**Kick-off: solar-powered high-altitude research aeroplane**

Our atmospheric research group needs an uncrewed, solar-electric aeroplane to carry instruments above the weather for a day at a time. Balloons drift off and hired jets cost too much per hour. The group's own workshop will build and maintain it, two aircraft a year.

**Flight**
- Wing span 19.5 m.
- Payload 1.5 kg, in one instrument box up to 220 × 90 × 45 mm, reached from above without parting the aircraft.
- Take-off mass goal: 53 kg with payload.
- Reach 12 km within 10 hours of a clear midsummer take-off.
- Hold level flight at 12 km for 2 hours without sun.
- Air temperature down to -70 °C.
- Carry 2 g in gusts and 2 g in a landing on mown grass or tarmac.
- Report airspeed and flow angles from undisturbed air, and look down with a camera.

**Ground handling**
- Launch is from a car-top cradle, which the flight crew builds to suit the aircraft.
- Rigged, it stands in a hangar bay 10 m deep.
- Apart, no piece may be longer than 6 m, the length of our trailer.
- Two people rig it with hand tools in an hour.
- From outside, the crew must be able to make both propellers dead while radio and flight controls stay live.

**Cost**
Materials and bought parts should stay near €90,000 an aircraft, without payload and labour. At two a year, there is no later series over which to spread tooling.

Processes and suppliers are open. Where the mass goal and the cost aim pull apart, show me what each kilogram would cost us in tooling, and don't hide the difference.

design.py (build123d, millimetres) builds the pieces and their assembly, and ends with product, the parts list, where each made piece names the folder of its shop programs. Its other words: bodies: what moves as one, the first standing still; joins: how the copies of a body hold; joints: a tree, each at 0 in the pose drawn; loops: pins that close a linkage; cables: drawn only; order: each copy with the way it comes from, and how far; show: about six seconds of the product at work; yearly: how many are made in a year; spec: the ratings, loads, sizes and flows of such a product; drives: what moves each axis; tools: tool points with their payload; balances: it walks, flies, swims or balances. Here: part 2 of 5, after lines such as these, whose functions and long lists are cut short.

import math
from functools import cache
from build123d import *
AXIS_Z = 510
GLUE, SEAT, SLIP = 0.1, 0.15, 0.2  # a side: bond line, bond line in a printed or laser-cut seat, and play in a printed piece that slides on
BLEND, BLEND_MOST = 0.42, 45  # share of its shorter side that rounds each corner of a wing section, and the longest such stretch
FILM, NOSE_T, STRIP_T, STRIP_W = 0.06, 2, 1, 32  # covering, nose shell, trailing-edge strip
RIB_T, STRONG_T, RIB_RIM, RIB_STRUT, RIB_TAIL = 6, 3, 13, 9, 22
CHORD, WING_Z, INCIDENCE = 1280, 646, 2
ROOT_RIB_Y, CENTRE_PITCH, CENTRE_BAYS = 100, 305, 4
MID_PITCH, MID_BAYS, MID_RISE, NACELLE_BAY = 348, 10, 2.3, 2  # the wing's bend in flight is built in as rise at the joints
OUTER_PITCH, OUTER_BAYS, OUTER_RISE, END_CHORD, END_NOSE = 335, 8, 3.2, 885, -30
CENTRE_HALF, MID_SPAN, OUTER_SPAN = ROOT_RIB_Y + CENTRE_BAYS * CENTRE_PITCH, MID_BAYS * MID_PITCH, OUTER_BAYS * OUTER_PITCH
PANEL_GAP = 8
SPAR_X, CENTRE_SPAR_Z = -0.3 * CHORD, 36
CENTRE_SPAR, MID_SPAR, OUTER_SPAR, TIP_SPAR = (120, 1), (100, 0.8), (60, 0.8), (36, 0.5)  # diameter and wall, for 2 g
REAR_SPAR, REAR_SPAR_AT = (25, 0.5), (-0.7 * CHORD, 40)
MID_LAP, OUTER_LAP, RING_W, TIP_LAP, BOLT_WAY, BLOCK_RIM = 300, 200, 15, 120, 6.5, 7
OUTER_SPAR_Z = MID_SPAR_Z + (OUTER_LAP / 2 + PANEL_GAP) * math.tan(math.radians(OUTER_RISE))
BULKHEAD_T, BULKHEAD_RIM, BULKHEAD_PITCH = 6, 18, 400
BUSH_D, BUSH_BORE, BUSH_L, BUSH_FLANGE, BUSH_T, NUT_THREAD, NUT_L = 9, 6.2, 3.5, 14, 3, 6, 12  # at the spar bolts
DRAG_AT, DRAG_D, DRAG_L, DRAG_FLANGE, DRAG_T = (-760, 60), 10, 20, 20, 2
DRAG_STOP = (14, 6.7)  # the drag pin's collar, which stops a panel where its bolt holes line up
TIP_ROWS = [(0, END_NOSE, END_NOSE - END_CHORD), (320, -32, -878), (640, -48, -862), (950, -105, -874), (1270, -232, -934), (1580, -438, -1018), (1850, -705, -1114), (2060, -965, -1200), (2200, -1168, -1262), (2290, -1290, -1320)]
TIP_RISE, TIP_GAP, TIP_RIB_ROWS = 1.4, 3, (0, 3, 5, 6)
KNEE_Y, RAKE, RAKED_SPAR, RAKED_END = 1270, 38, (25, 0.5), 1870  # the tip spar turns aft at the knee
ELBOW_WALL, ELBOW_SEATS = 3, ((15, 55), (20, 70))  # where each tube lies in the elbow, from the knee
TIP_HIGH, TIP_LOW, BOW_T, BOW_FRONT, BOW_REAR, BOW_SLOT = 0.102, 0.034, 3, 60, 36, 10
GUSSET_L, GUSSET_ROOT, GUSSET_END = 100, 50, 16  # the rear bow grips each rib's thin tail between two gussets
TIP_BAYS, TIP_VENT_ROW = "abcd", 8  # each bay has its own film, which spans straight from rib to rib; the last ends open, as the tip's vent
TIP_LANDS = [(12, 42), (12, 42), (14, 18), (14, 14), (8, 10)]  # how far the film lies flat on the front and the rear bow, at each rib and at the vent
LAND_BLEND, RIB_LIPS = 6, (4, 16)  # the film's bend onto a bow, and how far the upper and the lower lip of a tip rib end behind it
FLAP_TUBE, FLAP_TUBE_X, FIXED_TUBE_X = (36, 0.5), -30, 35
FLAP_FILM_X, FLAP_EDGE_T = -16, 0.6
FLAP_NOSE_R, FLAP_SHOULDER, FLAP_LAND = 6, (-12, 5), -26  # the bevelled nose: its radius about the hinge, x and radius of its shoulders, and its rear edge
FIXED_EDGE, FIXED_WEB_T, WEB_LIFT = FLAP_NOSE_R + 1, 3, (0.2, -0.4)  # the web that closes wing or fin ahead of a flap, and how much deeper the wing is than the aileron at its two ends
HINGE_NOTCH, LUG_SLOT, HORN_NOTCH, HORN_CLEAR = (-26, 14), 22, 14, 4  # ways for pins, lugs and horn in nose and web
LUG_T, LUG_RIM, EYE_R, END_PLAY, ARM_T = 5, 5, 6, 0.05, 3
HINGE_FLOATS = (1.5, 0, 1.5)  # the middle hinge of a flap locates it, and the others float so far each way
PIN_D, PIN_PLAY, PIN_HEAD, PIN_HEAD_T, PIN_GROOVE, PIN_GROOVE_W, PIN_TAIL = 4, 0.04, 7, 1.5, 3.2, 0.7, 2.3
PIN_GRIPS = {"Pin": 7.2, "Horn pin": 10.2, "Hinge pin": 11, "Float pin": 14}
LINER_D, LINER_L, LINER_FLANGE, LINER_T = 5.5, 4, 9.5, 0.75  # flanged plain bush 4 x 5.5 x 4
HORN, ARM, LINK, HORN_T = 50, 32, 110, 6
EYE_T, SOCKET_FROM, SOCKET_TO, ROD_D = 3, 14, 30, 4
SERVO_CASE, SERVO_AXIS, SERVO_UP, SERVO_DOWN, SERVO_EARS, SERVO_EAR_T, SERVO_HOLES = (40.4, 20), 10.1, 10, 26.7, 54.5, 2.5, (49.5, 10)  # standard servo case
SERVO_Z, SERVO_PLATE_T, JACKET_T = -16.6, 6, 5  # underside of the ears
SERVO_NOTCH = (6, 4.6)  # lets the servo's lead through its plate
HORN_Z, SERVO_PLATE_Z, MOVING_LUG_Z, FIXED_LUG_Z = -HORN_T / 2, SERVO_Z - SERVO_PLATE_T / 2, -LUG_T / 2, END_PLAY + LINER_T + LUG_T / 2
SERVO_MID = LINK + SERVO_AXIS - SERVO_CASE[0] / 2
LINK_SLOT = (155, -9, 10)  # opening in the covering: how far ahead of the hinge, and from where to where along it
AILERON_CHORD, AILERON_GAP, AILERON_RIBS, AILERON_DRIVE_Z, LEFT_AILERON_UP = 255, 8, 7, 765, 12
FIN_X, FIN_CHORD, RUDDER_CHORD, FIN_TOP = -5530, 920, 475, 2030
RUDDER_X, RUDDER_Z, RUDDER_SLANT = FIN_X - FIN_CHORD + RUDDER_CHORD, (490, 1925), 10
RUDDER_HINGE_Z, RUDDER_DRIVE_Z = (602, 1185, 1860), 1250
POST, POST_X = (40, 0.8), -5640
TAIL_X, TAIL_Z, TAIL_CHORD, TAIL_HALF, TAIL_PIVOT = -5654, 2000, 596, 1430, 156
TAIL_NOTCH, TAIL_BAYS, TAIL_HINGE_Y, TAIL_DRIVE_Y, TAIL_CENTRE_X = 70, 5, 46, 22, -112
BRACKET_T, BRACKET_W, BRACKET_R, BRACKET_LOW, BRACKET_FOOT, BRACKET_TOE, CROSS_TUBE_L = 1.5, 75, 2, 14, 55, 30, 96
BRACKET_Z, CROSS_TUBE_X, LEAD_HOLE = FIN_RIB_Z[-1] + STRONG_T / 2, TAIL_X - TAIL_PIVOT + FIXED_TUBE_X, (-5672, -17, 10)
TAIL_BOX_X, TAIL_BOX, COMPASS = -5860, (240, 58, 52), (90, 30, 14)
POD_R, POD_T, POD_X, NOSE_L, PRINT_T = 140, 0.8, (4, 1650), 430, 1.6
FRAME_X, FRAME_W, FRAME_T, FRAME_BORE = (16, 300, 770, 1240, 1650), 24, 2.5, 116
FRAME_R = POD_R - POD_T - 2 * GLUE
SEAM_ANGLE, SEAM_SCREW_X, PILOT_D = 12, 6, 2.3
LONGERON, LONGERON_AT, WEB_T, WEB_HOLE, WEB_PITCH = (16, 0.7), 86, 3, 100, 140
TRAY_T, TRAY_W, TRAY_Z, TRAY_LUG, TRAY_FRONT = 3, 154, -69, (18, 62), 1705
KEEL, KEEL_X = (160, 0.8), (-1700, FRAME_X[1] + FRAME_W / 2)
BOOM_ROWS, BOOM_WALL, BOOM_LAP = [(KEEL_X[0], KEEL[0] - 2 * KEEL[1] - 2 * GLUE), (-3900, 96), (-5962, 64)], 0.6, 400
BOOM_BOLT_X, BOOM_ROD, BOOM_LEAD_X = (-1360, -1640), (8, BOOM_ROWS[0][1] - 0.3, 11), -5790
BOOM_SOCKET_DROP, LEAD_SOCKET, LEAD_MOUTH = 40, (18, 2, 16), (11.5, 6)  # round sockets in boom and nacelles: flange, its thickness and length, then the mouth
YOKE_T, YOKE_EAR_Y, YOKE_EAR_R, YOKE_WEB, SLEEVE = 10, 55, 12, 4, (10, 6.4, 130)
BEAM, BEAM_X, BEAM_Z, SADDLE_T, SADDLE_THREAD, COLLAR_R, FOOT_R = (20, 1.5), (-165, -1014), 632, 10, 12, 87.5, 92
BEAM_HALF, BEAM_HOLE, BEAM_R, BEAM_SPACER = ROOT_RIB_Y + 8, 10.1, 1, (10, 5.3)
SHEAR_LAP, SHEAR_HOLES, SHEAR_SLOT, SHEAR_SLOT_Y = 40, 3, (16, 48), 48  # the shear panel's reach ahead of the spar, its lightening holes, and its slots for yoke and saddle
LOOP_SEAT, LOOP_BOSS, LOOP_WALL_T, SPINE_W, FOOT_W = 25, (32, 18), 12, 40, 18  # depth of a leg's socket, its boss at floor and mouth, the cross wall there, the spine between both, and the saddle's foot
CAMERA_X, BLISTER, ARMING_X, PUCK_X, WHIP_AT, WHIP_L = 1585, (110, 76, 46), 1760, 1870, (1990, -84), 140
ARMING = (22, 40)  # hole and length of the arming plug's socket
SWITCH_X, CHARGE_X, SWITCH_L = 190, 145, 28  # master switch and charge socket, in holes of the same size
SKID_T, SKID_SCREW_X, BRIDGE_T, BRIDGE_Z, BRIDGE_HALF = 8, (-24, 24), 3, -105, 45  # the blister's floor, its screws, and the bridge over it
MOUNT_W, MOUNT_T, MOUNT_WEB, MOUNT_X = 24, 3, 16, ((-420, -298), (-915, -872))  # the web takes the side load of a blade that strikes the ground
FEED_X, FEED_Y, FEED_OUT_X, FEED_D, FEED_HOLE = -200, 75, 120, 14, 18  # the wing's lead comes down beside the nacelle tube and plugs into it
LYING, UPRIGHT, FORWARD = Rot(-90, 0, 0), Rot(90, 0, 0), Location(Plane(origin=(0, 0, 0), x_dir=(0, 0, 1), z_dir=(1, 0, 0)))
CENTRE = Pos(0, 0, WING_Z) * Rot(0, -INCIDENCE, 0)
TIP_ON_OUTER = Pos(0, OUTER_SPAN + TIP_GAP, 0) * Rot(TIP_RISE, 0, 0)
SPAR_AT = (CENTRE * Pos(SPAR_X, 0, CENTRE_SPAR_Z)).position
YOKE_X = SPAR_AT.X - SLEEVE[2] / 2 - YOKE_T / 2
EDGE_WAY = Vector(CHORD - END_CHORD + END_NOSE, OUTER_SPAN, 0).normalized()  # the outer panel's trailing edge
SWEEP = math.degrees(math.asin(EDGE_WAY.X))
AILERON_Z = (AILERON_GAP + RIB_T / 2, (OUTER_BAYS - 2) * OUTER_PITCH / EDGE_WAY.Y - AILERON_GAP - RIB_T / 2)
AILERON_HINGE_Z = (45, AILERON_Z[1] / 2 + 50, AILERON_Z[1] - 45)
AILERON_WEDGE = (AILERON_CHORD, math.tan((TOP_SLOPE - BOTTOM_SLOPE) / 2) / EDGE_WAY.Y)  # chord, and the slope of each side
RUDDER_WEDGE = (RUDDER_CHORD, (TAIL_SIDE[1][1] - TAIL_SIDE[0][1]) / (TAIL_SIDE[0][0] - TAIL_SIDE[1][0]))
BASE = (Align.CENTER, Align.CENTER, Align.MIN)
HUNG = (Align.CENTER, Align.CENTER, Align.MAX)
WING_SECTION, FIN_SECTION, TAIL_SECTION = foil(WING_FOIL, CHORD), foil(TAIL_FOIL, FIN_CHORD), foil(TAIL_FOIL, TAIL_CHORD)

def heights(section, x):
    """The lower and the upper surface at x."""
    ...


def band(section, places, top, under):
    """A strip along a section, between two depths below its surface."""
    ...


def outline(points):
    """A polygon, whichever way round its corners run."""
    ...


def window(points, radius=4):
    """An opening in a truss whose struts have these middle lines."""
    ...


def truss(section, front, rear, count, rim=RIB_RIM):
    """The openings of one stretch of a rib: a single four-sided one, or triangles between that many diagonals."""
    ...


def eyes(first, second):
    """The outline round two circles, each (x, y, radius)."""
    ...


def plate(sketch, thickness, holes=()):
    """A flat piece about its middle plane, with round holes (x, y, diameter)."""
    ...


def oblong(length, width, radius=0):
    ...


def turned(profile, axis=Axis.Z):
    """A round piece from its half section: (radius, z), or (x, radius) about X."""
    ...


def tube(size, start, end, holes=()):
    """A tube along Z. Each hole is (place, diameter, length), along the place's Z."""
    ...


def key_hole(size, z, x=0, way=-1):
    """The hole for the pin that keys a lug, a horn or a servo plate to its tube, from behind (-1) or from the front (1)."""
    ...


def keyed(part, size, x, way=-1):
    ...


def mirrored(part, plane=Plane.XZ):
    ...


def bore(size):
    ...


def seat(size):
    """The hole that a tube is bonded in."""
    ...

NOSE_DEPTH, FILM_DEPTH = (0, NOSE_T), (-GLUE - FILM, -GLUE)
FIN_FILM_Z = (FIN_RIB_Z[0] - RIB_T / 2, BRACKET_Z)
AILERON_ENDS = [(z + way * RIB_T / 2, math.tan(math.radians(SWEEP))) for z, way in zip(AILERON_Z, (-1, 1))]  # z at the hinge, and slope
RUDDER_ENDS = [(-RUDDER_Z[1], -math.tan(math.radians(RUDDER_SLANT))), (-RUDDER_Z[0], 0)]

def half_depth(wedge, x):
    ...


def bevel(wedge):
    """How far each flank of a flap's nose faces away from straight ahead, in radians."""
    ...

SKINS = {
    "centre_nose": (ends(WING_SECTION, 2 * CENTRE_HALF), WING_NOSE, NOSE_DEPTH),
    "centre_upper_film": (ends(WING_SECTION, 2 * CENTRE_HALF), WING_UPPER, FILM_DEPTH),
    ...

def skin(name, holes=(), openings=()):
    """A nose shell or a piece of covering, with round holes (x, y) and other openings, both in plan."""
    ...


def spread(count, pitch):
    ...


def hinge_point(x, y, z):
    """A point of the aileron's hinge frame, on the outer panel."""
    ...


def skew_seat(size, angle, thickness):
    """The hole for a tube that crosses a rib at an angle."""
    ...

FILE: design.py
# ---------------------------------------------------------------- spars and panel joints

SLEEVE_PLACES = [Pos(SPAR_AT.X, y, SPAR_AT.Z) * FORWARD for y in (YOKE_EAR_Y, -YOKE_EAR_Y)]
CENTRE_SPAR_PLACE = CENTRE * Pos(SPAR_X, 0, CENTRE_SPAR_Z) * LYING


def bush_hole(size, z):
    """Through both walls: the bolt's bush lies below, and its nut above."""
    return Pos(0, 0, z) * UPRIGHT, BUSH_D + GLUE, 2 * size[0]


def led_in(spar):
    """A spar with a chamfer on its plug-in end."""
    with BuildPart() as piece:
        add(spar)
        chamfer(piece.edges().filter_by(GeomType.CIRCLE).group_by(Axis.Z)[0].sort_by(SortBy.RADIUS)[-1], 0.5)
    return piece.part


def ring_stations(lap, rise):
    """Where the two rings bear on a spar's plug-in end. The bolt goes through the first."""
    return [y - lap / 2 - PANEL_GAP for y in spread(2, (lap - RING_W) / math.cos(math.radians(rise)))]


def bolt_hole(size, lap, rise):
    """The cross hole in a spar's plug-in end, upright to the panel that it plugs into."""
    return Pos(0, 0, ring_stations(lap, rise)[0]) * Rot(90 - rise, 0, 0), BUSH_BORE, 2 * size[0]


def make_centre_spar():
    sleeves = [(CENTRE_SPAR_PLACE.inverse() * place, SLEEVE[0] + GLUE, 2 * CENTRE_SPAR[0]) for place in SLEEVE_PLACES]
    return tube(CENTRE_SPAR, -CENTRE_HALF, CENTRE_HALF, sleeves + [bush_hole(CENTRE_SPAR, side * (CENTRE_HALF - MID_LAP + RING_W / 2)) for side in (1, -1)])


def make_mid_spar():
    return led_in(tube(MID_SPAR, -MID_LAP - 2 * PANEL_GAP, MID_SPAN, [bolt_hole(MID_SPAR, MID_LAP, MID_RISE), bush_hole(MID_SPAR, MID_SPAN - OUTER_LAP + RING_W / 2)]))


def make_outer_spar():
    return led_in(tube(OUTER_SPAR, -OUTER_LAP - 2 * PANEL_GAP, OUTER_SPAN, [bolt_hole(OUTER_SPAR, OUTER_LAP, OUTER_RISE)]))


def make_centre_rear_spar():
    return tube(REAR_SPAR, -CENTRE_HALF, CENTRE_HALF)


def make_mid_rear_spar():
    return tube(REAR_SPAR, 0, MID_SPAN)


OUTER_REAR_Z = [(y - hinge_point(FIXED_TUBE_X, 0, 0).Y) / EDGE_WAY.Y for y in (-1.5, OUTER_SPAN)]


def fixed_lugs(hinges):
    """Where the three fixed lugs of a flap lie along its hinge."""
    return [z + FIXED_LUG_Z + more for z, more in zip(hinges, HINGE_FLOATS)]


def make_outer_rear_spar():
    return tube(REAR_SPAR, *OUTER_REAR_Z, [key_hole(REAR_SPAR, AILERON_DRIVE_Z + SERVO_PLATE_Z), *(key_hole(REAR_SPAR, z, way=1) for z in fixed_lugs(AILERON_HINGE_Z))])


def plug_disc(spar):
    with BuildSketch() as disc:
        Circle(bore(spar) / 2 - SEAT)
    return disc.sketch


def bulkhead(spar):
    return plate(plug_disc(spar), BULKHEAD_T, [(0, 0, bore(spar) - 2 * BULKHEAD_RIM)])


def make_centre_bulkhead():
    return bulkhead(CENTRE_SPAR)


def make_mid_bulkhead():
    return bulkhead(MID_SPAR)


def make_outer_bulkhead():
    return bulkhead(OUTER_SPAR)


def make_tip_spigot():
    return plate(plug_disc(OUTER_SPAR), 2 * RIB_T, [(0, 0, seat(TIP_SPAR))])


def ring_bore(lap, rise):
    return Pos(0, -(lap - RING_W) / 2 * math.tan(math.radians(rise)), 0) * Rot(rise, 0, 0)


def spar_ring(socket, plug, lap, rise):
    """Two of these, one turned over, hold the next spar at its angle of dihedral. Plywood keeps its size in the cold, as the tube round it does."""
    with BuildPart() as ring:
        add(plate(plug_disc(socket), RING_W))
        with Locations(ring_bore(lap, rise)):
            Cylinder(plug[0] / 2 + SLIP, 2 * RING_W, mode=Mode.SUBTRACT)
        Cylinder(BUSH_D / 2 + SEAT, 2 * socket[0], rotation=(90, 0, 0), mode=Mode.SUBTRACT)
    return ring.part


def make_centre_ring():
    return spar_ring(CENTRE_SPAR, MID_SPAR, MID_LAP, MID_RISE)


def make_mid_ring():
    return spar_ring(MID_SPAR, OUTER_SPAR, OUTER_LAP, OUTER_RISE)


DRAG_PROFILE = [
    (0, -STRONG_T), (DRAG_D / 2, -STRONG_T), (DRAG_D / 2, 0), (DRAG_FLANGE / 2, 0), (DRAG_FLANGE / 2, DRAG_T), (DRAG_STOP[0] / 2, DRAG_T),
    (DRAG_STOP[0] / 2, DRAG_STOP[1]), (DRAG_D / 2, DRAG_STOP[1]), (DRAG_D / 2, DRAG_L - 3), (DRAG_D / 2 - 1.5, DRAG_L), (0, DRAG_L),
]


def flanged_bush(hole, length):
    return turned([(hole / 2, -BUSH_T), (BUSH_FLANGE / 2, -BUSH_T), (BUSH_FLANGE / 2, 0), (BUSH_D / 2, 0), (BUSH_D / 2, length - 0.4), (BUSH_D / 2 - 0.4, length), (hole / 2, length)])


def make_joint_bush():
    return flanged_bush(BUSH_BORE, BUSH_L)


def make_joint_nut():
    """Its flange bears on top of the spar, so the bolt draws it into its seat."""
    return flanged_bush(NUT_THREAD, NUT_L)


def make_drag_pin():
    return turned(DRAG_PROFILE)


def block_blank(spar, hole, way=None):
    """way: a hole (x, y, diameter) for leads, in the cross bar."""
    with BuildSketch() as shape:
        add(plug_disc(spar))
        with BuildSketch(mode=Mode.SUBTRACT) as openings:
            Circle(bore(spar) / 2 - SEAT - BLOCK_RIM)
            Rectangle(hole + BLOCK_RIM, spar[0], mode=Mode.SUBTRACT)
            if spar is not OUTER_SPAR:
                Rectangle(spar[0], BLOCK_RIM, mode=Mode.SUBTRACT)
            if way:
                with Locations(way[:2]):
                    Circle(way[2] / 2 + BLOCK_RIM, mode=Mode.SUBTRACT)
            fillet(openings.vertices(), 3)
    return plate(shape.sketch, RING_W, [way] if way else [])


def spar_block(spar, hole, lean=0, way=None):
    """Keeps a spar round where a ring or a bolt bears on its thin wall."""
    with BuildPart() as block:
        add(block_blank(spar, hole, way))
        Cylinder(hole / 2, 2 * spar[0], rotation=(-90 - lean, 0, 0), mode=Mode.SUBTRACT)
    return block.part


def make_yoke_block():
    return spar_block(CENTRE_SPAR, seat(SLEEVE))


def make_mid_block():
    return spar_block(MID_SPAR, BOLT_WAY, MID_RISE)


def make_outer_block():
    return spar_block(OUTER_SPAR, BOLT_WAY, OUTER_RISE)


def make_yoke_sleeve():
    return tube((SLEEVE[0], (SLEEVE[0] - SLEEVE[1]) / 2), -SLEEVE[2] / 2, SLEEVE[2] / 2)


def make_beam():
    with BuildPart() as beam:
        with BuildSketch(Plane.XY.offset(-BEAM_HALF)):
            RectangleRounded(BEAM[0], BEAM[0], BEAM_R)
            Rectangle(bore(BEAM), bore(BEAM), mode=Mode.SUBTRACT)
        extrude(amount=2 * BEAM_HALF)
        Cylinder(BEAM_HOLE / 2, 2 * BEAM[0], rotation=(0, 90, 0), mode=Mode.SUBTRACT)
    return beam.part


SHEAR_FRONT, SHEAR_REAR = SPAR_AT - Vector(0, 0, CENTRE_SPAR[0] / 2 + GLUE), Vector(BEAM_X[1] - BEAM[0] / 2, 0, BEAM_Z - BEAM[0] / 2 - GLUE)
SHEAR_PLACE = Location(Plane(origin=SHEAR_FRONT, x_dir=SHEAR_FRONT - SHEAR_REAR, z_dir=(SHEAR_FRONT - SHEAR_REAR).cross(Vector(0, 1, 0)))) * Pos(0, 0, -WEB_T / 2)


def make_shear_panel():
    """Lies under the spar and the rear beam, between the lower rims of the root ribs, and holds the wing square to the keel."""
    rear, yoke = -(SHEAR_FRONT - SHEAR_REAR).length, YOKE_X - SPAR_AT.X
    with BuildSketch() as shape:
        with Locations((SHEAR_LAP, 0)):
            Rectangle(SHEAR_LAP - rear, 2 * (ROOT_RIB_Y - SEAT) - STRONG_T, align=(Align.MAX, Align.CENTER))
        with Locations((yoke, SHEAR_SLOT_Y), (yoke, -SHEAR_SLOT_Y)):
            RectangleRounded(*SHEAR_SLOT, 3, mode=Mode.SUBTRACT)
        with Locations((rear, 0)):
            RectangleRounded(BEAM[0] + SHEAR_SLOT[0], SHEAR_SLOT[1], 3, mode=Mode.SUBTRACT)
    return plate(shape.sketch, WEB_T, [((rear + yoke) / 2 + x, 0, WEB_HOLE) for x in spread(SHEAR_HOLES, WEB_PITCH)])


def make_beam_spacer():
    with BuildPart() as spacer:
        add(tube((BEAM_SPACER[0], (BEAM_SPACER[0] - BEAM_SPACER[1]) / 2), 0, BEAM[0]))
        for group, size in ((-1, 0.2), (0, 0.15)):
            chamfer(spacer.edges().filter_by(GeomType.CIRCLE).group_by(SortBy.RADIUS)[group], size)
    return spacer.part


# ---------------------------------------------------------------- wing tips

TIP_STATIONS = {1: [0, 0.05, 0.17, 0.38, 0.68, 1], -1: [0, 0.09, 0.42, 1]}  # the corners of the upper and the lower surface, along the chord


def tip_rise(face, u):
    """The height of a tip's upper (1) or lower (-1) surface over the bows, as a share of the chord."""
    return math.sqrt(u) * (1 - u) * (TIP_HIGH / 0.385 if face > 0 else TIP_LOW * (1 - 0.6 * u) / 0.317)


def tip_corners(k, face):
    """The corners of a tip's section at rib k, with a flat land over each bow. They run the same way round as a wing section's."""
    y, lead, trail = TIP_ROWS[(*TIP_RIB_ROWS, TIP_VENT_ROW)[k]]
    front, rear = lead - TIP_LANDS[k][0], trail + TIP_LANDS[k][1]
    points = [(front + BOW_FRONT, 0), *((front + u * (rear - front), (front - rear) * tip_rise(face, u)) for u in TIP_STATIONS[face]), (rear - BOW_FRONT, 0)]
    return [Vector(x, y, face * (z + BOW_T / 2)) for x, z in points[::-face]]


def tip_contour(bay, face, y, depth):
    """A bay's film at a station, moved inward by depth: the ends of its straights, and the corner and weight of each arc between them. The bends are round, and the station cuts them aslant."""
    inboard, outboard = tip_corners(bay, face), tip_corners(bay + 1, face)
    lines = [(b - a).normalized() for a, b in zip(inboard, outboard)]
    sides = [b - a for a, b in zip(outboard, outboard[1:])]
    inward = [line.cross(side).normalized() for line, side in zip(lines, sides)]
    at = lambda k, shift: Vector((point := inboard[k] + shift).X, point.Z) + Vector(lines[k].X, lines[k].Z) * ((y - point.Y) / lines[k].Y)
    points, arcs = [at(0, inward[0] * depth)], []
    for k in range(1, len(sides)):
        half, turn = math.radians(inward[k - 1].get_angle(inward[k])) / 2, math.copysign(1, inward[k - 1].dot(sides[k]))
        widths = [side.cross(lines[k]).length for side in sides[k - 1 : k + 1]]
        reach = min(BLEND * min(widths), BLEND_MOST if turn > 0 else LAND_BLEND) - turn * depth * math.tan(half)
        corner = at(k, (inward[k - 1] + inward[k]).normalized() * (depth / math.cos(half)))
        points += [corner + Vector(side.X, side.Z) * (way * reach / width) for way, side, width in zip((-1, 1), sides[k - 1 :], widths)]
        arcs.append((corner, math.cos(half)))
    return [*points, at(-1, inward[-1] * depth)], arcs


def tip_section(first, second):
    """The face between two contours."""
    with BuildSketch() as shape:
        with BuildLine():
            for points, arcs in (first, second):
                for a, b in zip(points[::2], points[1::2]):
                    Line(a, b)
                for a, b, (corner, weight) in zip(points[1::2], points[2::2], arcs):
                    Bezier(a, corner, b, weights=[1, weight, 1])
            for one, other in zip(*(sorted((points[0], points[-1]), key=lambda point: point.X) for points, _ in (first, second))):
                Line(one, other)
        make_face()
    return shape.sketch


def tip_film_ends(bay):
    """Two films meet on the middle of a rib."""
    return tip_corners(bay, 1)[0].Y + GLUE * (bay > 0), tip_corners(bay + 1, 1)[0].Y - GLUE


@cache
def tip_film(bay, face):
    with BuildSketch(Plane.XY.offset(-CHORD / 2)) as plan:
        with BuildLine():
            edges = [[(row[column] + inset, row[0]) for row in TIP_ROWS] for column, inset in ((1, -1), (2, 1))]
            Spline(*edges[0])
            Spline(*edges[1])
            Polyline(edges[0][0], (edges[0][0][0], -RIB_T), (edges[1][0][0], -RIB_T), edges[1][0])
            Line(edges[0][-1], edges[1][-1])
        make_face()
    with BuildPart() as film:
        loft([Plane.XZ.offset(-y) * tip_section(*(tip_contour(bay, face, y, depth) for depth in FILM_DEPTH)) for y in tip_film_ends(bay)], ruled=True)
        extrude(plan.sketch, amount=CHORD, dir=(0, 0, 1), mode=Mode.INTERSECT)
    return film.part


def make_left_upper_tip_film_a():
    return tip_film(0, 1)


def make_left_upper_tip_film_b():
    return tip_film(1, 1)


def make_left_upper_tip_film_c():
    return tip_film(2, 1)


def make_left_upper_tip_film_d():
    return tip_film(3, 1)


def make_left_lower_tip_film_a():
    return tip_film(0, -1)


def make_left_lower_tip_film_b():
    return tip_film(1, -1)


def make_left_lower_tip_film_c():
    return tip_film(2, -1)


def make_left_lower_tip_film_d():
    return tip_film(3, -1)


def make_right_upper_tip_film_a():
    return mirrored(tip_film(0, 1))


def make_right_upper_tip_film_b():
    return mirrored(tip_film(1, 1))


def make_right_upper_tip_film_c():
    return mirrored(tip_film(2, 1))


def make_right_upper_tip_film_d():
    return mirrored(tip_film(3, 1))


def make_right_lower_tip_film_a():
    return mirrored(tip_film(0, -1))


def make_right_lower_tip_film_b():
    return mirrored(tip_film(1, -1))


def make_right_lower_tip_film_c():
    return mirrored(tip_film(2, -1))


def make_right_lower_tip_film_d():
    return mirrored(tip_film(3, -1))


def tip_rib_y(k):
    return TIP_ROWS[k][0] + RIB_T / 2 * (not k)


def tip_rib_ends(k):
    """Where a tip rib ends, in the slots of the two bows."""
    (_, front), (_, rear) = bow_edges(1)[k], bow_edges(2)[k]
    return front + BOW_SLOT + 6, rear - BOW_SLOT


def bow_edges(column):
    """Outer and inner edge of the front bow (column 1) or the rear bow (2) at each station. They meet at the last one."""
    edges = []
    for k, row in enumerate(TIP_ROWS):
        before, after = TIP_ROWS[max(k - 1, 0)], TIP_ROWS[min(k + 1, len(TIP_ROWS) - 1)]
        stretch, chord = math.hypot(1, (after[column] - before[column]) / (after[0] - before[0])), row[1] - row[2]
        share = 0.5 if row is TIP_ROWS[-1] else 0.45
        edges.append((row[column], row[1] - min(BOW_FRONT * stretch, share * chord) if column == 1 else row[2] + min(BOW_REAR * stretch, share * chord)))
    return edges


def bow_blank(column):
    outer, inner = ([(pair[i], row[0]) for pair, row in zip(bow_edges(column), TIP_ROWS)] for i in (0, 1))
    with BuildSketch() as shape:
        with BuildLine():
            Spline(*outer)
            Spline(*inner)
            Line(outer[0], inner[0])
            Line(outer[-1], inner[-1])
        make_face()
    return shape.sketch


def bow(column):
    """At the point of the tip the front bow is scarfed to the rear one."""
    with BuildSketch() as shape:
        add(bow_blank(column))
        if column == 1:
            add(Pos(2 * GLUE, 0) * bow_blank(2), mode=Mode.SUBTRACT)
        for k in TIP_RIB_ROWS:
            y, (front, rear) = tip_rib_y(k), tip_rib_ends(k)
            if column == 2:
                ends = [(rear - BOW_SLOT, GUSSET_ROOT), (rear + GUSSET_L, GUSSET_END)]
                add(outline([(x, max(y + way * width / 2, 0)) for way in (1, -1) for x, width in ends[::way]]))
            with Locations(((front + rear) / 2, y)):
                Rectangle(front - rear + 2 * GLUE, RIB_T + 2 * GLUE, mode=Mode.SUBTRACT)
    return plate(shape.sketch, BOW_T)


def make_front_bow():
    return bow(1)


def make_rear_bow():
    return bow(2)


def tip_spar_z(y):
    """The tip spar runs on in line with the outer panel's."""
    return OUTER_SPAR_Z / math.cos(math.radians(TIP_RISE)) - y * math.tan(math.radians(TIP_RISE))


KNEE, ROOT_WAY, RAKED_WAY = Vector(SPAR_X, KNEE_Y, tip_spar_z(KNEE_Y)), Vector(0, -1, 0).rotate(Axis.X, -TIP_RISE), Vector(0, 1, 0).rotate(Axis.Z, RAKE)


def make_tip_spar():
    return tube(TIP_SPAR, -TIP_LAP, (TIP_ON_OUTER * Pos(KNEE)).position.Y - OUTER_SPAN - TIP_GAP - ELBOW_SEATS[0][0])


def make_raked_spar():
    return tube(RAKED_SPAR, ELBOW_SEATS[1][0], round((RAKED_END - KNEE_Y) / RAKED_WAY.Y))


def make_tip_elbow():
    """Joins the two spars of a tip. It lies round them, so it grips harder as it shrinks in the cold."""
    arms = [(Rot(0, 0, turn) * Rot(0, 90, 0), size, *seats) for turn, size, seats in zip((0, ROOT_WAY.get_angle(RAKED_WAY)), (TIP_SPAR, RAKED_SPAR), ELBOW_SEATS)]
    with BuildPart() as elbow:
        Sphere(TIP_SPAR[0] / 2 + ELBOW_WALL + 1)
        for place, size, _, mouth in arms:
            with Locations(place):
                Cylinder(seat(size) / 2 + ELBOW_WALL, mouth, align=BASE)
        Sphere(TIP_SPAR[0] / 2 - 1, mode=Mode.SUBTRACT)
        for place, size, floor, mouth in arms:
            with Locations(place):
                Cylinder(size[0] / 2 - 2, mouth, align=BASE, mode=Mode.SUBTRACT)
            with Locations(place * Pos(0, 0, floor - GLUE)):
                Cylinder(seat(size) / 2, mouth, align=BASE, mode=Mode.SUBTRACT)
    return elbow.part


def tip_rib(bay, spans):
    """The rib at the root of a bay lies within the film on both its faces, and its two lips reach over the front bow. spans: diagonals behind the spar."""
    y, (front, rear) = tip_rib_y(TIP_RIB_ROWS[bay]), tip_rib_ends(TIP_RIB_ROWS[bay])
    cuts = [(max(bay - 1, 0), y - RIB_T / 2), (bay, y + RIB_T / 2)] + [(bay - 1, y)] * (bay > 0)
    section = ([Vector(p.X, p.Z) for face in (1, -1) for p in tip_corners(bay, face)[1:-1]], None)
    if y < KNEE_Y:
        x, z, clear, tail, hole = SPAR_X, tip_spar_z(y), 30, 170, skew_seat((TIP_SPAR[0] + GLUE / 2,), 0, RIB_T)
    else:
        x, z, clear, tail, hole = SPAR_X - (y - KNEE_Y) * math.tan(math.radians(RAKE)), KNEE.Z, 42, 130, skew_seat(RAKED_SPAR, RAKE, RIB_T)
    with BuildSketch() as shape:
        with Locations((rear, 0)):
            for lip, half in zip(RIB_LIPS, (Align.MIN, Align.MAX)):
                Rectangle(tip_contour(bay, -1, y + RIB_T / 2, 0)[1][0][0].X - lip - rear, CHORD, align=(Align.MIN, half))
        for film, station in cuts:
            add(tip_section(*(tip_contour(film, face, station, 0) for face in (1, -1))), mode=Mode.INTERSECT)
        with Locations((front, 0)):
            Rectangle(CHORD, BOW_T + 2 * GLUE, align=(Align.MIN, Align.CENTER), mode=Mode.SUBTRACT)
        for stretch in [(x + clear, front - 25, int(y < KNEE_Y)), (x - clear, rear + tail, spans)] if spans else []:
            add(truss(section, *stretch, rim=13), mode=Mode.SUBTRACT)
        add(Pos(x, z) * hole, mode=Mode.SUBTRACT)
    return plate(shape.sketch, RIB_T)


def make_tip_rib_a():
    return tip_rib(0, 2)


def make_tip_rib_b():
    return tip_rib(1, 2)


def make_tip_rib_c():
    return tip_rib(2, 2)


def make_tip_rib_d():
    return tip_rib(3, 0)


# ---------------------------------------------------------------- ailerons and rudder, in their hinge frames


def flap_rib(wedge, skew=0, braced=False):
    """A wedge rib, for a place that is turned by skew from square to the hinge. It is stepped for the nose shell and slit for the edge strip. braced: each opening has a diagonal"""
    stretch, slack = 1 / math.cos(math.radians(skew)), RIB_T / 2 * math.sin(math.radians(skew))
    side = lambda x, less=0: [(x * stretch, way * (half_depth(wedge, x - slack) - less)) for way in (1, -1)]
    tail, bays = STRIP_W - 6 - wedge[0], [-60, -0.38 * wedge[0], -0.62 * wedge[0]]
    step, land, angle = FLAP_LAND - GLUE - slack, half_depth(wedge, FLAP_LAND) - NOSE_T - GLUE, bevel(wedge)
    flank = lambda y: (((FLAP_NOSE_R - NOSE_T - GLUE - y * math.sin(angle)) / math.cos(angle) - slack) * stretch, y)
    half = [flank(FLAP_NOSE_R), flank(land - 1), (flank(land)[0] - 1, land), (step * stretch, land), side(step)[0], side(tail)[0]]
    with BuildSketch() as shape:
        add(outline([*half, *((x, -y) for x, y in half[::-1])]))
        with Locations(((STRIP_W - wedge[0] + slack + GLUE) * stretch, 0)):
            Rectangle(STRIP_W, STRIP_T + 2 * GLUE, align=(Align.MAX, Align.CENTER), mode=Mode.SUBTRACT)
        add(Pos(FLAP_TUBE_X * stretch, 0) * skew_seat(FLAP_TUBE, skew, RIB_T), mode=Mode.SUBTRACT)
        for front, rear in zip(bays, bays[1:]):
            corners = [*side(front, 2), *side(rear, 2)[::-1]]
            for points in (corners[:3], corners[2:] + corners[:1]) if braced else [corners]:
                add(window(points, 3), mode=Mode.SUBTRACT)
    return plate(shape.sketch, RIB_T)


def flap_sheet(front, rear, first, last, thickness, stretch=1, notch=None):
    """A flat piece of a flap from x = front to rear, between two end lines (z at the hinge, slope). Its Y is the hinge's Z."""
    corner = lambda x, end: (x * stretch, end[0] + x * end[1])
    gap = [(front * stretch, notch + HORN_CLEAR), (2 * FLAP_TUBE_X, notch + HORN_CLEAR), (2 * FLAP_TUBE_X, notch - HORN_T - HORN_CLEAR), (front * stretch, notch - HORN_T - HORN_CLEAR)] if notch else []
    return plate(outline([corner(front, first), corner(rear, first), corner(rear, last), corner(front, last), *gap]), thickness)


def flap_film(wedge, first, last, notch=None):
    return flap_sheet(FLAP_FILM_X, -wedge[0], first, last, FILM, math.hypot(1, wedge[1]), notch)


def flap_film_place(wedge, side):
    return Pos(0, side * half_depth(wedge, 0), 0) * Rot(0, 0, side * math.degrees(math.atan(wedge[1]))) * Pos(0, side * (GLUE + FILM / 2), 0) * UPRIGHT


def flap_nose(name, hinges, drive):
    """Closes a flap's front and backs the edges of its films. It is notched at each hinge, and on both sides for the horn, so that it fits either hand."""
    section = SKINS[name][0][0][0]
    notches = [((1.5, 2.5), z + HINGE_NOTCH[0], z + HINGE_NOTCH[1]) for z in hinges] + [(places, drive - HORN_T - HORN_CLEAR, drive + HORN_CLEAR) for places in ((0, 1.7), (2.3, 4))]
    with BuildPart() as nose:
        add(skin(name))
        for places, start, end in notches:
            extrude(Plane.XZ.offset(-start) * band(section, places, -1, NOSE_T + 1), amount=end - start, dir=(0, 1, 0), mode=Mode.SUBTRACT)
    return nose.part


def fixed_web(half, first, last, hinges, drive, lift=(0, 0)):
    """Closes wing or fin ahead of a flap, and backs the edges of their covering. Its X and Y are the hinge's Y and Z."""
    with BuildSketch() as shape:
        add(outline([(-half - lift[0], first), (half, first), (half, last), (-half - lift[1], last)]))
        with Locations(*((0, z) for z in fixed_lugs(hinges))):
            Rectangle(LUG_SLOT, LUG_T + 2 * SEAT, mode=Mode.SUBTRACT)
        with Locations((HORN_NOTCH, drive + LINK_SLOT[1])):
            Rectangle(HORN, LINK_SLOT[2] - LINK_SLOT[1], align=(Align.MIN, Align.MIN), mode=Mode.SUBTRACT)
    return plate(shape.sketch, FIXED_WEB_T)


def flap_tube(ends_, hinges, drive):
    return tube(FLAP_TUBE, *(z + FLAP_TUBE_X * slope for z, slope in ends_), [key_hole(FLAP_TUBE, z) for z in (drive + HORN_Z, *(z + MOVING_LUG_Z for z in hinges))])


AILERON_FITTINGS, RUDDER_FITTINGS = (AILERON_HINGE_Z, AILERON_DRIVE_Z), ([-z for z in RUDDER_HINGE_Z], -RUDDER_DRIVE_Z)


def make_aileron_nose():
    return flap_nose("aileron_nose", *AILERON_FITTINGS)


def make_aileron_web():
    return fixed_web(half_depth(AILERON_WEDGE, FIXED_EDGE), AILERON_Z[0] - RIB_T, AILERON_Z[1] + RIB_T, *AILERON_FITTINGS, WEB_LIFT)


def make_rudder_nose():
    return flap_nose("rudder_nose", *RUDDER_FITTINGS)


def make_fin_web():
    return fixed_web(heights(FIN_SECTION, RUDDER_X + FIXED_EDGE - FIN_X)[1], -FIN_FILM_Z[1], -FIN_FILM_Z[0], *RUDDER_FITTINGS)


def make_aileron_rib():
    return flap_rib(AILERON_WEDGE, SWEEP)


def make_aileron_tube():
    return flap_tube(AILERON_ENDS, *AILERON_FITTINGS)


def make_aileron_edge():
    return flap_sheet(STRIP_W - AILERON_CHORD, -AILERON_CHORD, *AILERON_ENDS, STRIP_T)


def make_aileron_upper_film():
    return flap_film(AILERON_WEDGE, *AILERON_ENDS)


def make_aileron_lower_film():
    return flap_film(AILERON_WEDGE, *AILERON_ENDS, AILERON_DRIVE_Z)


def make_rudder_rib():
    return flap_rib(RUDDER_WEDGE, braced=True)

def make_rudder_top_rib():
    return flap_rib(RUDDER_WEDGE, RUDDER_SLANT)


def make_rudder_tube():
    return flap_tube(RUDDER_ENDS, *RUDDER_FITTINGS)


def make_rudder_edge():
    return flap_sheet(STRIP_W - RUDDER_CHORD, -RUDDER_CHORD, *RUDDER_ENDS, STRIP_T)


def make_left_rudder_film():
    return flap_film(RUDDER_WEDGE, *RUDDER_ENDS)


def make_right_rudder_film():
    return flap_film(RUDDER_WEDGE, *RUDDER_ENDS, -RUDDER_DRIVE_Z)


# ---------------------------------------------------------------- hinges and servo drives

FLAP_COLLAR, FIXED_COLLAR = (FLAP_TUBE_X, 0, FLAP_TUBE[0] / 2 + LUG_RIM), (FIXED_TUBE_X, 0, REAR_SPAR[0] / 2 + LUG_RIM)
SERVO_SCREWS = [(SERVO_MID + x, HORN - ARM + y) for x in spread(2, SERVO_HOLES[0]) for y in spread(2, SERVO_HOLES[1])]
PIN_R = (PIN_D - PIN_PLAY) / 2


def pin_profile(name):
    grip, length = PIN_GRIPS[name], PIN_GRIPS[name] + PIN_TAIL
    return [(0, -PIN_HEAD_T), (PIN_HEAD / 2 - 0.3, -PIN_HEAD_T), (PIN_HEAD / 2, 0.3 - PIN_HEAD_T), (PIN_HEAD / 2, 0), (PIN_R, 0), (PIN_R, grip), (PIN_GROOVE / 2, grip), (PIN_GROOVE / 2, grip + PIN_GROOVE_W), (PIN_R, grip + PIN_GROOVE_W), (PIN_R, length - 0.4), (PIN_R - 0.4, length), (0, length)]


def fixed_lug_blank():
    return plate(eyes(FIXED_COLLAR, (0, 0, EYE_R + 0.5)), LUG_T, [(FIXED_TUBE_X, 0, seat(REAR_SPAR)), (0, 0, LINER_D)])


def make_fixed_lug():
    return keyed(fixed_lug_blank(), REAR_SPAR, FIXED_TUBE_X, 1)


def moving_lug_blank():
    return plate(eyes(FLAP_COLLAR, (0, 0, EYE_R)), LUG_T, [(FLAP_TUBE_X, 0, seat(FLAP_TUBE)), (0, 0, PIN_D)])


def make_moving_lug():
    return keyed(moving_lug_blank(), FLAP_TUBE, FLAP_TUBE_X)


def horn_blank():
    return plate(eyes(FLAP_COLLAR, (0, HORN, EYE_R)), HORN_T, [(FLAP_TUBE_X, 0, seat(FLAP_TUBE)), (0, HORN, PIN_D)])


def make_horn():
    return keyed(horn_blank(), FLAP_TUBE, FLAP_TUBE_X)


def make_pin():
    return turned(pin_profile("Pin"))


def make_horn_pin():
    return turned(pin_profile("Horn pin"))


def make_hinge_pin():
    return turned(pin_profile("Hinge pin"))


def make_float_pin():
    return turned(pin_profile("Float pin"))


def servo_plate_blank():
    with BuildSketch() as shape:
        add(eyes(FIXED_COLLAR, (SERVO_MID - 20, HORN - ARM, 16)))
        with Locations((SERVO_MID, HORN - ARM)):
            RectangleRounded(SERVO_EARS + 8, 32, 5)
            Rectangle(SERVO_CASE[0] + 0.5, SERVO_CASE[1] + 0.5, mode=Mode.SUBTRACT)
            with Locations((SERVO_CASE[0] / 2, 0)):
                RectangleRounded(2 * SERVO_NOTCH[0], SERVO_NOTCH[1], 2, mode=Mode.SUBTRACT)
    return plate(shape.sketch, SERVO_PLATE_T, [(FIXED_TUBE_X, 0, seat(REAR_SPAR)), *((x, y, 3) for x, y in SERVO_SCREWS), ((FIXED_TUBE_X + SERVO_MID - 14) / 2, (HORN - ARM) / 2, 14)])


def make_servo_plate():
    return keyed(servo_plate_blank(), REAR_SPAR, FIXED_TUBE_X)


JACKET = (SERVO_CASE[0] + 0.6 + 2 * JACKET_T + 4, SERVO_CASE[1] + 0.6 + 2 * JACKET_T, SERVO_DOWN - SERVO_PLATE_T + 0.3 + JACKET_T)
JACKET_LEAD, RUDDER_JACKET = 6, 120


def jacket_pocket():
    return oblong(JACKET[0] - 2 * JACKET_T + 3, JACKET[1] - 2 * JACKET_T, 3.5)


def servo_jacket(height):
    with BuildPart() as jacket:
        Box(*JACKET[:2], height, align=HUNG)
        extrude(jacket_pocket(), amount=JACKET_T - JACKET[2], mode=Mode.SUBTRACT)
        with Locations((JACKET[0] / 2, 0, 0)):
            Box(4 * JACKET_T, JACKET_LEAD, JACKET[2] - JACKET_T, align=HUNG, mode=Mode.SUBTRACT)  # the lead's way out
    return jacket.part


def make_servo_jacket():
    return servo_jacket(JACKET[2])


def make_rudder_jacket():
    return servo_jacket(RUDDER_JACKET)


def make_servo_case():
    with BuildPart() as case:
        with Locations((SERVO_MID - LINK, 0, -SERVO_DOWN)):
            Box(*SERVO_CASE, SERVO_UP + SERVO_DOWN, align=BASE)
        fillet(case.edges().filter_by(Axis.Z), 1)
        extrude(Pos(SERVO_MID - LINK, 0) * oblong(SERVO_EARS, SERVO_CASE[1], 1.6), amount=SERVO_EAR_T)
        with Locations(*((x - LINK, y - HORN + ARM, 0) for x, y in SERVO_SCREWS)):
            Cylinder(1.6, 2 * SERVO_UP, mode=Mode.SUBTRACT)
        with Locations((0, 0, SERVO_UP)):
            Cylinder(6.5, 1.6, align=BASE)
            Cylinder(3, 8, mode=Mode.SUBTRACT)
    return case.part


def make_servo_output():
    """The splined output with its aluminium arm."""
    with BuildPart() as output:
        extrude(Plane.XY.offset(-SERVO_Z - ARM_T) * eyes((0, 0, 6), (0, ARM, 4.5)), amount=ARM_T, dir=(0, 0, 1))
        with Locations((0, 0, SERVO_UP - 3.9)):
            Cylinder(2.95, -SERVO_Z - SERVO_UP + 3.9, align=BASE)
        with Locations((0, 0, -SERVO_Z)):
            Cylinder(2.7, 1.5, align=BASE)
        with Locations((0, ARM, -SERVO_Z)):
            Hole(PIN_D / 2, ARM_T)
    return output.part


def make_link_eye():
    with BuildPart() as eye:
        add(plate(eyes((0, 0, 5.5), (SOCKET_FROM + 2, 0, 3)), EYE_T))
        with Locations((SOCKET_FROM, 0, 0)):
            Cylinder(3.6, SOCKET_TO - SOCKET_FROM, rotation=(0, 90, 0), align=BASE)
        with Locations((SOCKET_FROM + 2, 0, 0)):
            Cylinder(ROD_D / 2 + SEAT, SOCKET_TO, rotation=(0, 90, 0), align=BASE, mode=Mode.SUBTRACT)
        Cylinder(LINER_D / 2, 2 * EYE_T, mode=Mode.SUBTRACT)
    return eye.part


def make_pushrod():
    with BuildPart() as rod:
        Cylinder(ROD_D / 2, LINK - 2 * SOCKET_FROM - 4, rotation=(0, 90, 0))
    return rod.part


def make_hinge_bush():
    with BuildPart() as bush:
        tip = LINER_T - LINER_L
        add(turned([(PIN_D / 2 + 0.225, LINER_T), (LINER_FLANGE / 2, LINER_T), (LINER_FLANGE / 2, 0), (LINER_D / 2, 0), (LINER_D / 2, tip + 0.5), (LINER_D / 2 - 0.29, tip), (PIN_D / 2, tip), (PIN_D / 2, LINER_T - 0.225)]))
        fillet(bush.edges().filter_by(GeomType.CIRCLE).group_by(Axis.Z)[-1].sort_by(SortBy.RADIUS)[-1], 0.15)
    return bush.part


def make_e_clip():
    with BuildSketch() as shape:
        Circle(3.5)
        Circle(PIN_GROOVE / 2, mode=Mode.SUBTRACT)
        add(outline([(0, 1.35), (1.2, 1.35), (4, 2.2), (4, -2.2), (1.2, -1.35), (0, -1.35)]), mode=Mode.SUBTRACT)
    with BuildPart() as clip:
        extrude(shape.sketch, amount=0.6)
    return clip.part


# ---------------------------------------------------------------- fin post and tailplane mount


def make_fin_post():
    return tube(POST, AXIS_Z - boom_radius(POST_X) - MOUNT_T, FIN_TOP)


def make_fin_rear_spar():
    keys = [key_hole(REAR_SPAR, RUDDER_DRIVE_Z - SERVO_PLATE_Z), *(key_hole(REAR_SPAR, -z, way=1) for z in fixed_lugs(RUDDER_FITTINGS[0]))]
    return tube(REAR_SPAR, AXIS_Z - boom_radius(RUDDER_X + FIXED_TUBE_X) - MOUNT_T, BRACKET_Z + 8, keys)


def make_tail_spar():
    return tube(FLAP_TUBE, -TAIL_HALF, TAIL_HALF, [key_hole(FLAP_TUBE, y) for y in (TAIL_DRIVE_Y + HORN_Z, *spread(2, 2 * (TAIL_HINGE_Y - MOVING_LUG_Z)))])


def make_cross_tube():
    return tube(REAR_SPAR, -CROSS_TUBE_L / 2, CROSS_TUBE_L / 2, [key_hole(REAR_SPAR, TAIL_DRIVE_Y + SERVO_PLATE_Z), *(key_hole(REAR_SPAR, y, way=1) for y in spread(2, 2 * (TAIL_HINGE_Y - FIXED_LUG_Z)))])


def make_cheek_ring():
    """Joins a cheek to the lug beside it, so that both share the servo's torque on the cross tube."""
    return tube((seat(REAR_SPAR) + 2 * LUG_RIM, LUG_RIM), 0, TAIL_HINGE_Y - END_PLAY - LINER_T - LUG_T - BRACKET_W / 2 - 2 * GLUE)


BRACKET_X = (RUDDER_X + FIXED_TUBE_X - 22 - CROSS_TUBE_X, POST_X + 28 - CROSS_TUBE_X)
BRACKET_HOLES = [(POST_X - CROSS_TUBE_X, 0, seat(POST)), (RUDDER_X + FIXED_TUBE_X - CROSS_TUBE_X, 0, seat(REAR_SPAR)), (LEAD_HOLE[0] - CROSS_TUBE_X, *LEAD_HOLE[1:]), *((x, 0, 40) for x in spread(3, 70))]
BRACKET_LIFT = {1: 0, -1: BRACKET_T + GLUE}  # the right cheek's foot lies on the left one's


def cheek_side(side):
    """A cheek of the tailplane's bracket as seen from the side, from its foot's underside up."""
    axis = TAIL_Z - BRACKET_Z - BRACKET_LIFT[side]
    with BuildSketch() as shape:
        add(outline([(BRACKET_X[0], 0), (BRACKET_X[0], BRACKET_LOW), (-BRACKET_FOOT, BRACKET_LOW), (-18, axis + 18), (18, axis + 18), (BRACKET_FOOT, BRACKET_LOW), (BRACKET_X[1], BRACKET_LOW), (BRACKET_X[1], 0)]))
        fillet([v for v in shape.vertices() if v.Y > BRACKET_LOW + 1], 14)
        with Locations((0, axis)):
            Circle(seat(REAR_SPAR) / 2, mode=Mode.SUBTRACT)
        with Locations((0, 40)):
            Circle(15, mode=Mode.SUBTRACT)
    return shape.sketch


def cheek(side):
    with BuildPart() as angle:
        with BuildSketch(Plane.YZ.offset(BRACKET_X[0])):
            RectangleRounded(BRACKET_W, 300, BRACKET_R + BRACKET_T, align=(Align.CENTER, Align.MIN))
            with Locations((0, BRACKET_T)):
                RectangleRounded(BRACKET_W - 2 * BRACKET_T, 300, BRACKET_R, align=(Align.CENTER, Align.MIN), mode=Mode.SUBTRACT)
            with Locations((side * (BRACKET_W / 2 - BRACKET_TOE), 0)):
                Rectangle(BRACKET_W, 300, mode=Mode.INTERSECT)
        extrude(amount=BRACKET_X[1] - BRACKET_X[0])
        extrude(Plane.XZ.offset(BRACKET_W) * cheek_side(side), amount=2 * BRACKET_W, dir=(0, 1, 0), mode=Mode.INTERSECT)
        for x, y, d in BRACKET_HOLES:
            with Locations((x, y, 0)):
                Cylinder(d / 2, 4 * BRACKET_T, mode=Mode.SUBTRACT)
    return angle.part


def make_left_cheek():
    return cheek(1)


def make_right_cheek():
    return cheek(-1)


TAIL_POCKET = (TAIL_BOX[0] - 16, TAIL_BOX[1] - 16, TAIL_BOX[2] - 8, 9)  # length, width, depth and corner


def make_tail_box():
    """Insulates the compass; its pocket opens along Z."""
    with BuildPart() as box:
        Box(*TAIL_BOX, align=HUNG)
        extrude(oblong(*TAIL_POCKET[:2], TAIL_POCKET[3]), amount=-TAIL_POCKET[2], mode=Mode.SUBTRACT)
    return box.part


# ---------------------------------------------------------------- boom, keel and wing fittings, about the fuselage axis


def boom_radius(x):
    (x0, d0), (x1, d1) = BOOM_ROWS[:2] if x > BOOM_ROWS[1][0] else BOOM_ROWS[1:]
    return (d0 + (d1 - d0) * (x - x0) / (x1 - x0)) / 2


def make_boom():
    outside = [(KEEL_X[0] + BOOM_LAP, BOOM_ROWS[0][1] / 2), *((x, d / 2) for x, d in BOOM_ROWS)]
    with BuildPart() as boom:
        add(turned(outside + [(x, r - BOOM_WALL) for x, r in outside[::-1]], Axis.X))
        for x, size in ((POST_X, POST), (RUDDER_X + FIXED_TUBE_X, REAR_SPAR)):
            with Locations((x, 0, 0)):
                Cylinder(seat(size) / 2, KEEL[0], mode=Mode.SUBTRACT)
        with Locations((BOOM_LEAD_X, 0, 0)):
            Cylinder(FEED_HOLE / 2, KEEL[0], align=BASE, mode=Mode.SUBTRACT)
        with Locations(*((x, 0, 0) for x in BOOM_BOLT_X)):
            Cylinder((BOOM_ROD[0] + GLUE) / 2, 2 * KEEL[0], rotation=(90, 0, 0), mode=Mode.SUBTRACT)
    return boom.part


def make_keel():
    return tube(KEEL, *KEEL_X, [(Pos(0, 0, x) * UPRIGHT, 4.2, 2 * KEEL[0]) for x in BOOM_BOLT_X])


BOOM_BLOCK = (BOOM_ROWS[0][1], BOOM_WALL), seat(BOOM_ROD)
BOOM_WAY = (BOOM_SOCKET_DROP, 0, FEED_D)


def make_boom_block():
    return spar_block(*BOOM_BLOCK, way=BOOM_WAY)


def make_lead_socket():
    radius, (flange, thick, length), (mouth, deep) = FEED_D / 2 - SEAT, LEAD_SOCKET, LEAD_MOUTH
    return turned([(0, -length), (radius, -length), (radius, 0), (flange / 2, 0), (flange / 2, thick), (mouth / 2, thick), (mouth / 2, -deep), (0, -deep)])


def make_boom_rod():
    """Bonded across the boom and tapped at both ends, so that the keel's screws clamp on metal."""
    half = BOOM_ROD[1] / 2
    return turned([(0, BOOM_ROD[2] - half), (2, BOOM_ROD[2] - half), (2, -half), (BOOM_ROD[0] / 2, -half), (BOOM_ROD[0] / 2, half), (2, half), (2, half - BOOM_ROD[2]), (0, half - BOOM_ROD[2])])


def make_boom_bush():
    """Keeps the tail's leads off the edge of their hole in the boom."""
    radius = boom_radius(BOOM_LEAD_X)
    with BuildPart() as bush:
        Cylinder(FEED_HOLE / 2 + 4, 2 * radius, align=BASE)
        Cylinder(radius + SEAT + PRINT_T, 2 * FEED_HOLE, rotation=(0, 90, 0), mode=Mode.INTERSECT)
        Cylinder(radius + SEAT, 2 * FEED_HOLE, rotation=(0, 90, 0), mode=Mode.SUBTRACT)
        with BuildPart(mode=Mode.ADD):
            Cylinder(FEED_HOLE / 2 - SEAT, 2 * radius, align=BASE)
            Cylinder(radius + 1, 2 * FEED_HOLE, rotation=(0, 90, 0), mode=Mode.INTERSECT)
        Cylinder(radius - 1.5, 2 * FEED_HOLE, rotation=(0, 90, 0), mode=Mode.SUBTRACT)
        Cylinder(FEED_D / 2, 4 * radius, mode=Mode.SUBTRACT)
    return bush.part


def boom_collar(x, size, reach):
    """Doubles the boom's wall where a fin tube goes through, and carries the fin's bottom rib."""
    inside = [(way * reach, boom_radius(x + way * reach) + GLUE) for way in (1, -1)]
    with BuildPart() as collar:
        add(turned(inside + [(u, r + MOUNT_T - GLUE) for u, r in inside[::-1]], Axis.X))
        Cylinder(size[0] / 2 + MOUNT_T, FIN_FILM_Z[0] - AXIS_Z, align=BASE)
        add(turned(inside + [(u, 0) for u, _ in inside[::-1]], Axis.X), mode=Mode.SUBTRACT)
        Cylinder(seat(size) / 2, KEEL[0], mode=Mode.SUBTRACT)
    return collar.part


def make_post_collar():
    return boom_collar(POST_X, POST, 33)


def make_spar_collar():
    return boom_collar(RUDDER_X + FIXED_TUBE_X, REAR_SPAR, 22)


def keel_collar(ears, radius):
    """The outline of a ring on the keel, with ears above and a foot for the fairing's screw."""
    with BuildSketch() as shape:
        for y, z in ears:
            add(eyes((math.copysign(42, y), 50, 26), (y, z, radius)))
        Circle(COLLAR_R)
        add(outline([(-9, -FOOT_R), (9, -FOOT_R), (30, -78), (-30, -78)]))
        fillet([v for v in shape.vertices() if abs(math.hypot(v.X, v.Y) - COLLAR_R) < 0.001 and v.Y and any(e.geom_type == GeomType.LINE and v.distance_to(e) < 0.001 for e in shape.edges())], 12)
        Circle(seat(KEEL) / 2, mode=Mode.SUBTRACT)
    return shape.sketch


YOKE_EARS, SADDLE_TOP = [(y, SPAR_AT.Z - AXIS_Z) for y in (YOKE_EAR_Y, -YOKE_EAR_Y)], BEAM_Z - BEAM[0] / 2 - AXIS_Z
YOKE_POCKET = ((49.5, 110), 46, 20, 97)  # middle, length, width and angle of the pocket in each ear


def with_foot_thread(part):
    with BuildPart() as ring:
        add(part)
        with Locations(Pos(0, -FOOT_R, 0) * LYING):
            Cylinder(2, 2 * (FOOT_R - KEEL[0] / 2), align=BASE, mode=Mode.SUBTRACT)
    return ring.part


def yoke_pockets():
    (y, z), length, width, angle = YOKE_POCKET
    with BuildSketch() as pockets:
        for side in (1, -1):
            with Locations((side * y, z)):
                SlotOverall(length, width, rotation=90 + side * (90 - angle))
    return pockets.sketch


def yoke_blank():
    return plate(keel_collar(YOKE_EARS, YOKE_EAR_R), YOKE_T, [(*ear, 6) for ear in YOKE_EARS])


def make_yoke():
    with BuildPart() as yoke:
        add(yoke_blank())
        extrude(Plane.XY.offset(YOKE_WEB - YOKE_T / 2) * yoke_pockets(), amount=YOKE_T, dir=(0, 0, 1), mode=Mode.SUBTRACT)
    return with_foot_thread(yoke.part)


def saddle_blank():
    with BuildSketch() as shape:
        add(outline([(-38, 70), (38, 70), (BEAM[0] / 2, SADDLE_TOP), (-BEAM[0] / 2, SADDLE_TOP)]))
        Circle(COLLAR_R)
        Rectangle(FOOT_W, FOOT_R, align=(Align.CENTER, Align.MAX))
        Circle(seat(KEEL) / 2, mode=Mode.SUBTRACT)
    return plate(shape.sketch, SADDLE_T)


def make_saddle():
    """A beam of the wing lies on it, and is screwed down from above. Its square foot keys the rear fairing."""
    with BuildPart() as saddle:
        add(saddle_blank())
        with Locations(Pos(0, SADDLE_TOP, 0) * UPRIGHT):
            Cylinder(2.5, SADDLE_THREAD, align=BASE, mode=Mode.SUBTRACT)
    return with_foot_thread(saddle.part)


# ---------------------------------------------------------------- pod, about the fuselage axis


def radial(angle, x=0, radius=0):
    """A place on the pod with Z outward, at an angle up from the left side."""
    return Pos(x, 0, 0) * Rot(angle - 90, 0, 0) * Pos(0, 0, radius)


HATCH_ANGLES, CAP_ANGLES = (SEAM_ANGLE, 180 - SEAM_ANGLE), (SEAM_ANGLE, 180 - SEAM_ANGLE, 180 + SEAM_ANGLE, -SEAM_ANGLE)
LONGERON_SPOTS = [(y, z) for y in (LONGERON_AT, -LONGERON_AT) for z in (LONGERON_AT, -LONGERON_AT)]
FRAME_LEAD_Y, FRAME_LEAD_R, FRAME_BAR = 105, 17, (10, 12)  # the cables' ways, and the bar under the trays


def frame(on_keel):
    """A ring of I section, with sleeves for the longerons, bosses for the hatch's screws and lugs for the trays."""
    inside = seat(KEEL) / 2 if on_keel else FRAME_BORE
    with BuildPart() as ring:
        with BuildSketch(Plane.YZ):
            Circle(FRAME_R)
            Circle(inside, mode=Mode.SUBTRACT)
        extrude(amount=FRAME_T / 2, both=True)
        with BuildSketch(Plane.YZ):
            Circle(FRAME_R)
            Circle(FRAME_R - FRAME_T, mode=Mode.SUBTRACT)
            Circle(inside + FRAME_T)
            Circle(inside, mode=Mode.SUBTRACT)
            with Locations(*LONGERON_SPOTS):
                Circle(LONGERON[0] / 2 + FRAME_T)
            if on_keel:
                with PolarLocations(FRAME_LEAD_Y, 4):
                    Circle(FRAME_LEAD_R + FRAME_T)
        extrude(amount=FRAME_W / 2, both=True)
        if on_keel:
            with BuildSketch(Plane.YZ), PolarLocations(FRAME_LEAD_Y, 4):
                Circle(FRAME_LEAD_R)
            extrude(amount=FRAME_W, both=True, mode=Mode.SUBTRACT)
        else:
            with Locations((0, 0, TRAY_Z)):
                Box(FRAME_BAR[0], 2 * math.sqrt((inside + FRAME_T) ** 2 - TRAY_Z**2), FRAME_BAR[1], align=HUNG)
        with Locations(*(radial(angle, 0, FRAME_R - 0.5) for angle in CAP_ANGLES)):
            Box(FRAME_W, 8, 10, align=HUNG)
        with Locations((0, TRAY_LUG[1], TRAY_Z), (0, -TRAY_LUG[1], TRAY_Z)):
            Box(2 * TRAY_LUG[0] + 10, 8, 9, align=HUNG)
            with Locations((TRAY_LUG[0], 0, 0), (-TRAY_LUG[0], 0, 0)):
                Cylinder(PILOT_D / 2, 20, mode=Mode.SUBTRACT)
        with Locations(*(radial(angle, x, FRAME_R) for angle in CAP_ANGLES for x in (SEAM_SCREW_X, -SEAM_SCREW_X))):
            Cylinder(PILOT_D / 2, 24, mode=Mode.SUBTRACT)
        with Locations(*((0, y, z) for y, z in LONGERON_SPOTS)):
            Cylinder(seat(LONGERON) / 2, 2 * FRAME_W, rotation=(0, 90, 0), mode=Mode.SUBTRACT)
    return ring.part


def make_keel_frame():
    return frame(True)


def make_ring_frame():
    return frame(False)


def make_longeron():
    return tube(LONGERON, POD_X[0], FRAME_X[-1] + FRAME_W / 2)


def pod_web(bay):
    """Joins an upper and a lower longeron into a girder that carries the packs."""
    length = FRAME_X[bay + 1] - FRAME_X[bay] - FRAME_W - 2 * SEAT
    return plate(oblong(length, 2 * LONGERON_AT - LONGERON[0] - GLUE), WEB_T, [(x, 0, WEB_HOLE) for x in spread(int(length // WEB_PITCH), WEB_PITCH)])


def make_short_web():
    return pod_web(0)


def make_long_web():
    return pod_web(1)


def make_plug_seat():
    """Hangs from the keel, and takes the push and pull on the master switch or the charge socket."""
    with BuildPart() as stirrup:
        with Locations((0, 0, 10 - KEEL[0] / 2)):
            Box(32, 36, POD_R, align=HUNG)
        Cylinder(POD_R - POD_T - GLUE, 2 * POD_R, rotation=(0, 90, 0), mode=Mode.INTERSECT)
        Cylinder(seat(KEEL) / 2, 2 * POD_R, rotation=(0, 90, 0), mode=Mode.SUBTRACT)
        with Locations((0, 0, -KEEL[0] / 2 - 4)):
            Box(POD_R, 36 - 2 * FRAME_T, POD_R - KEEL[0] / 2 - 12, align=HUNG, mode=Mode.SUBTRACT)
        with Locations((0, 0, -POD_R)):
            Cylinder(ARMING[0] / 2, 20, mode=Mode.SUBTRACT)
    return stirrup.part


# Holes in the pod's two shells: x, angle, diameter
HATCH_HOLES = [(x - SEAM_SCREW_X, angle, 4) for x in FRAME_X for angle in HATCH_ANGLES]  # with play for the 0.7 that birch ply shrinks at -70 C
CAMERA_WAY = 22
BELLY_HOLES = [(CAMERA_X, 270, CAMERA_WAY), *((CAMERA_X + x, 270, 3.4) for x in SKID_SCREW_X), *((x, 270, ARMING[0]) for x in (SWITCH_X, CHARGE_X))]
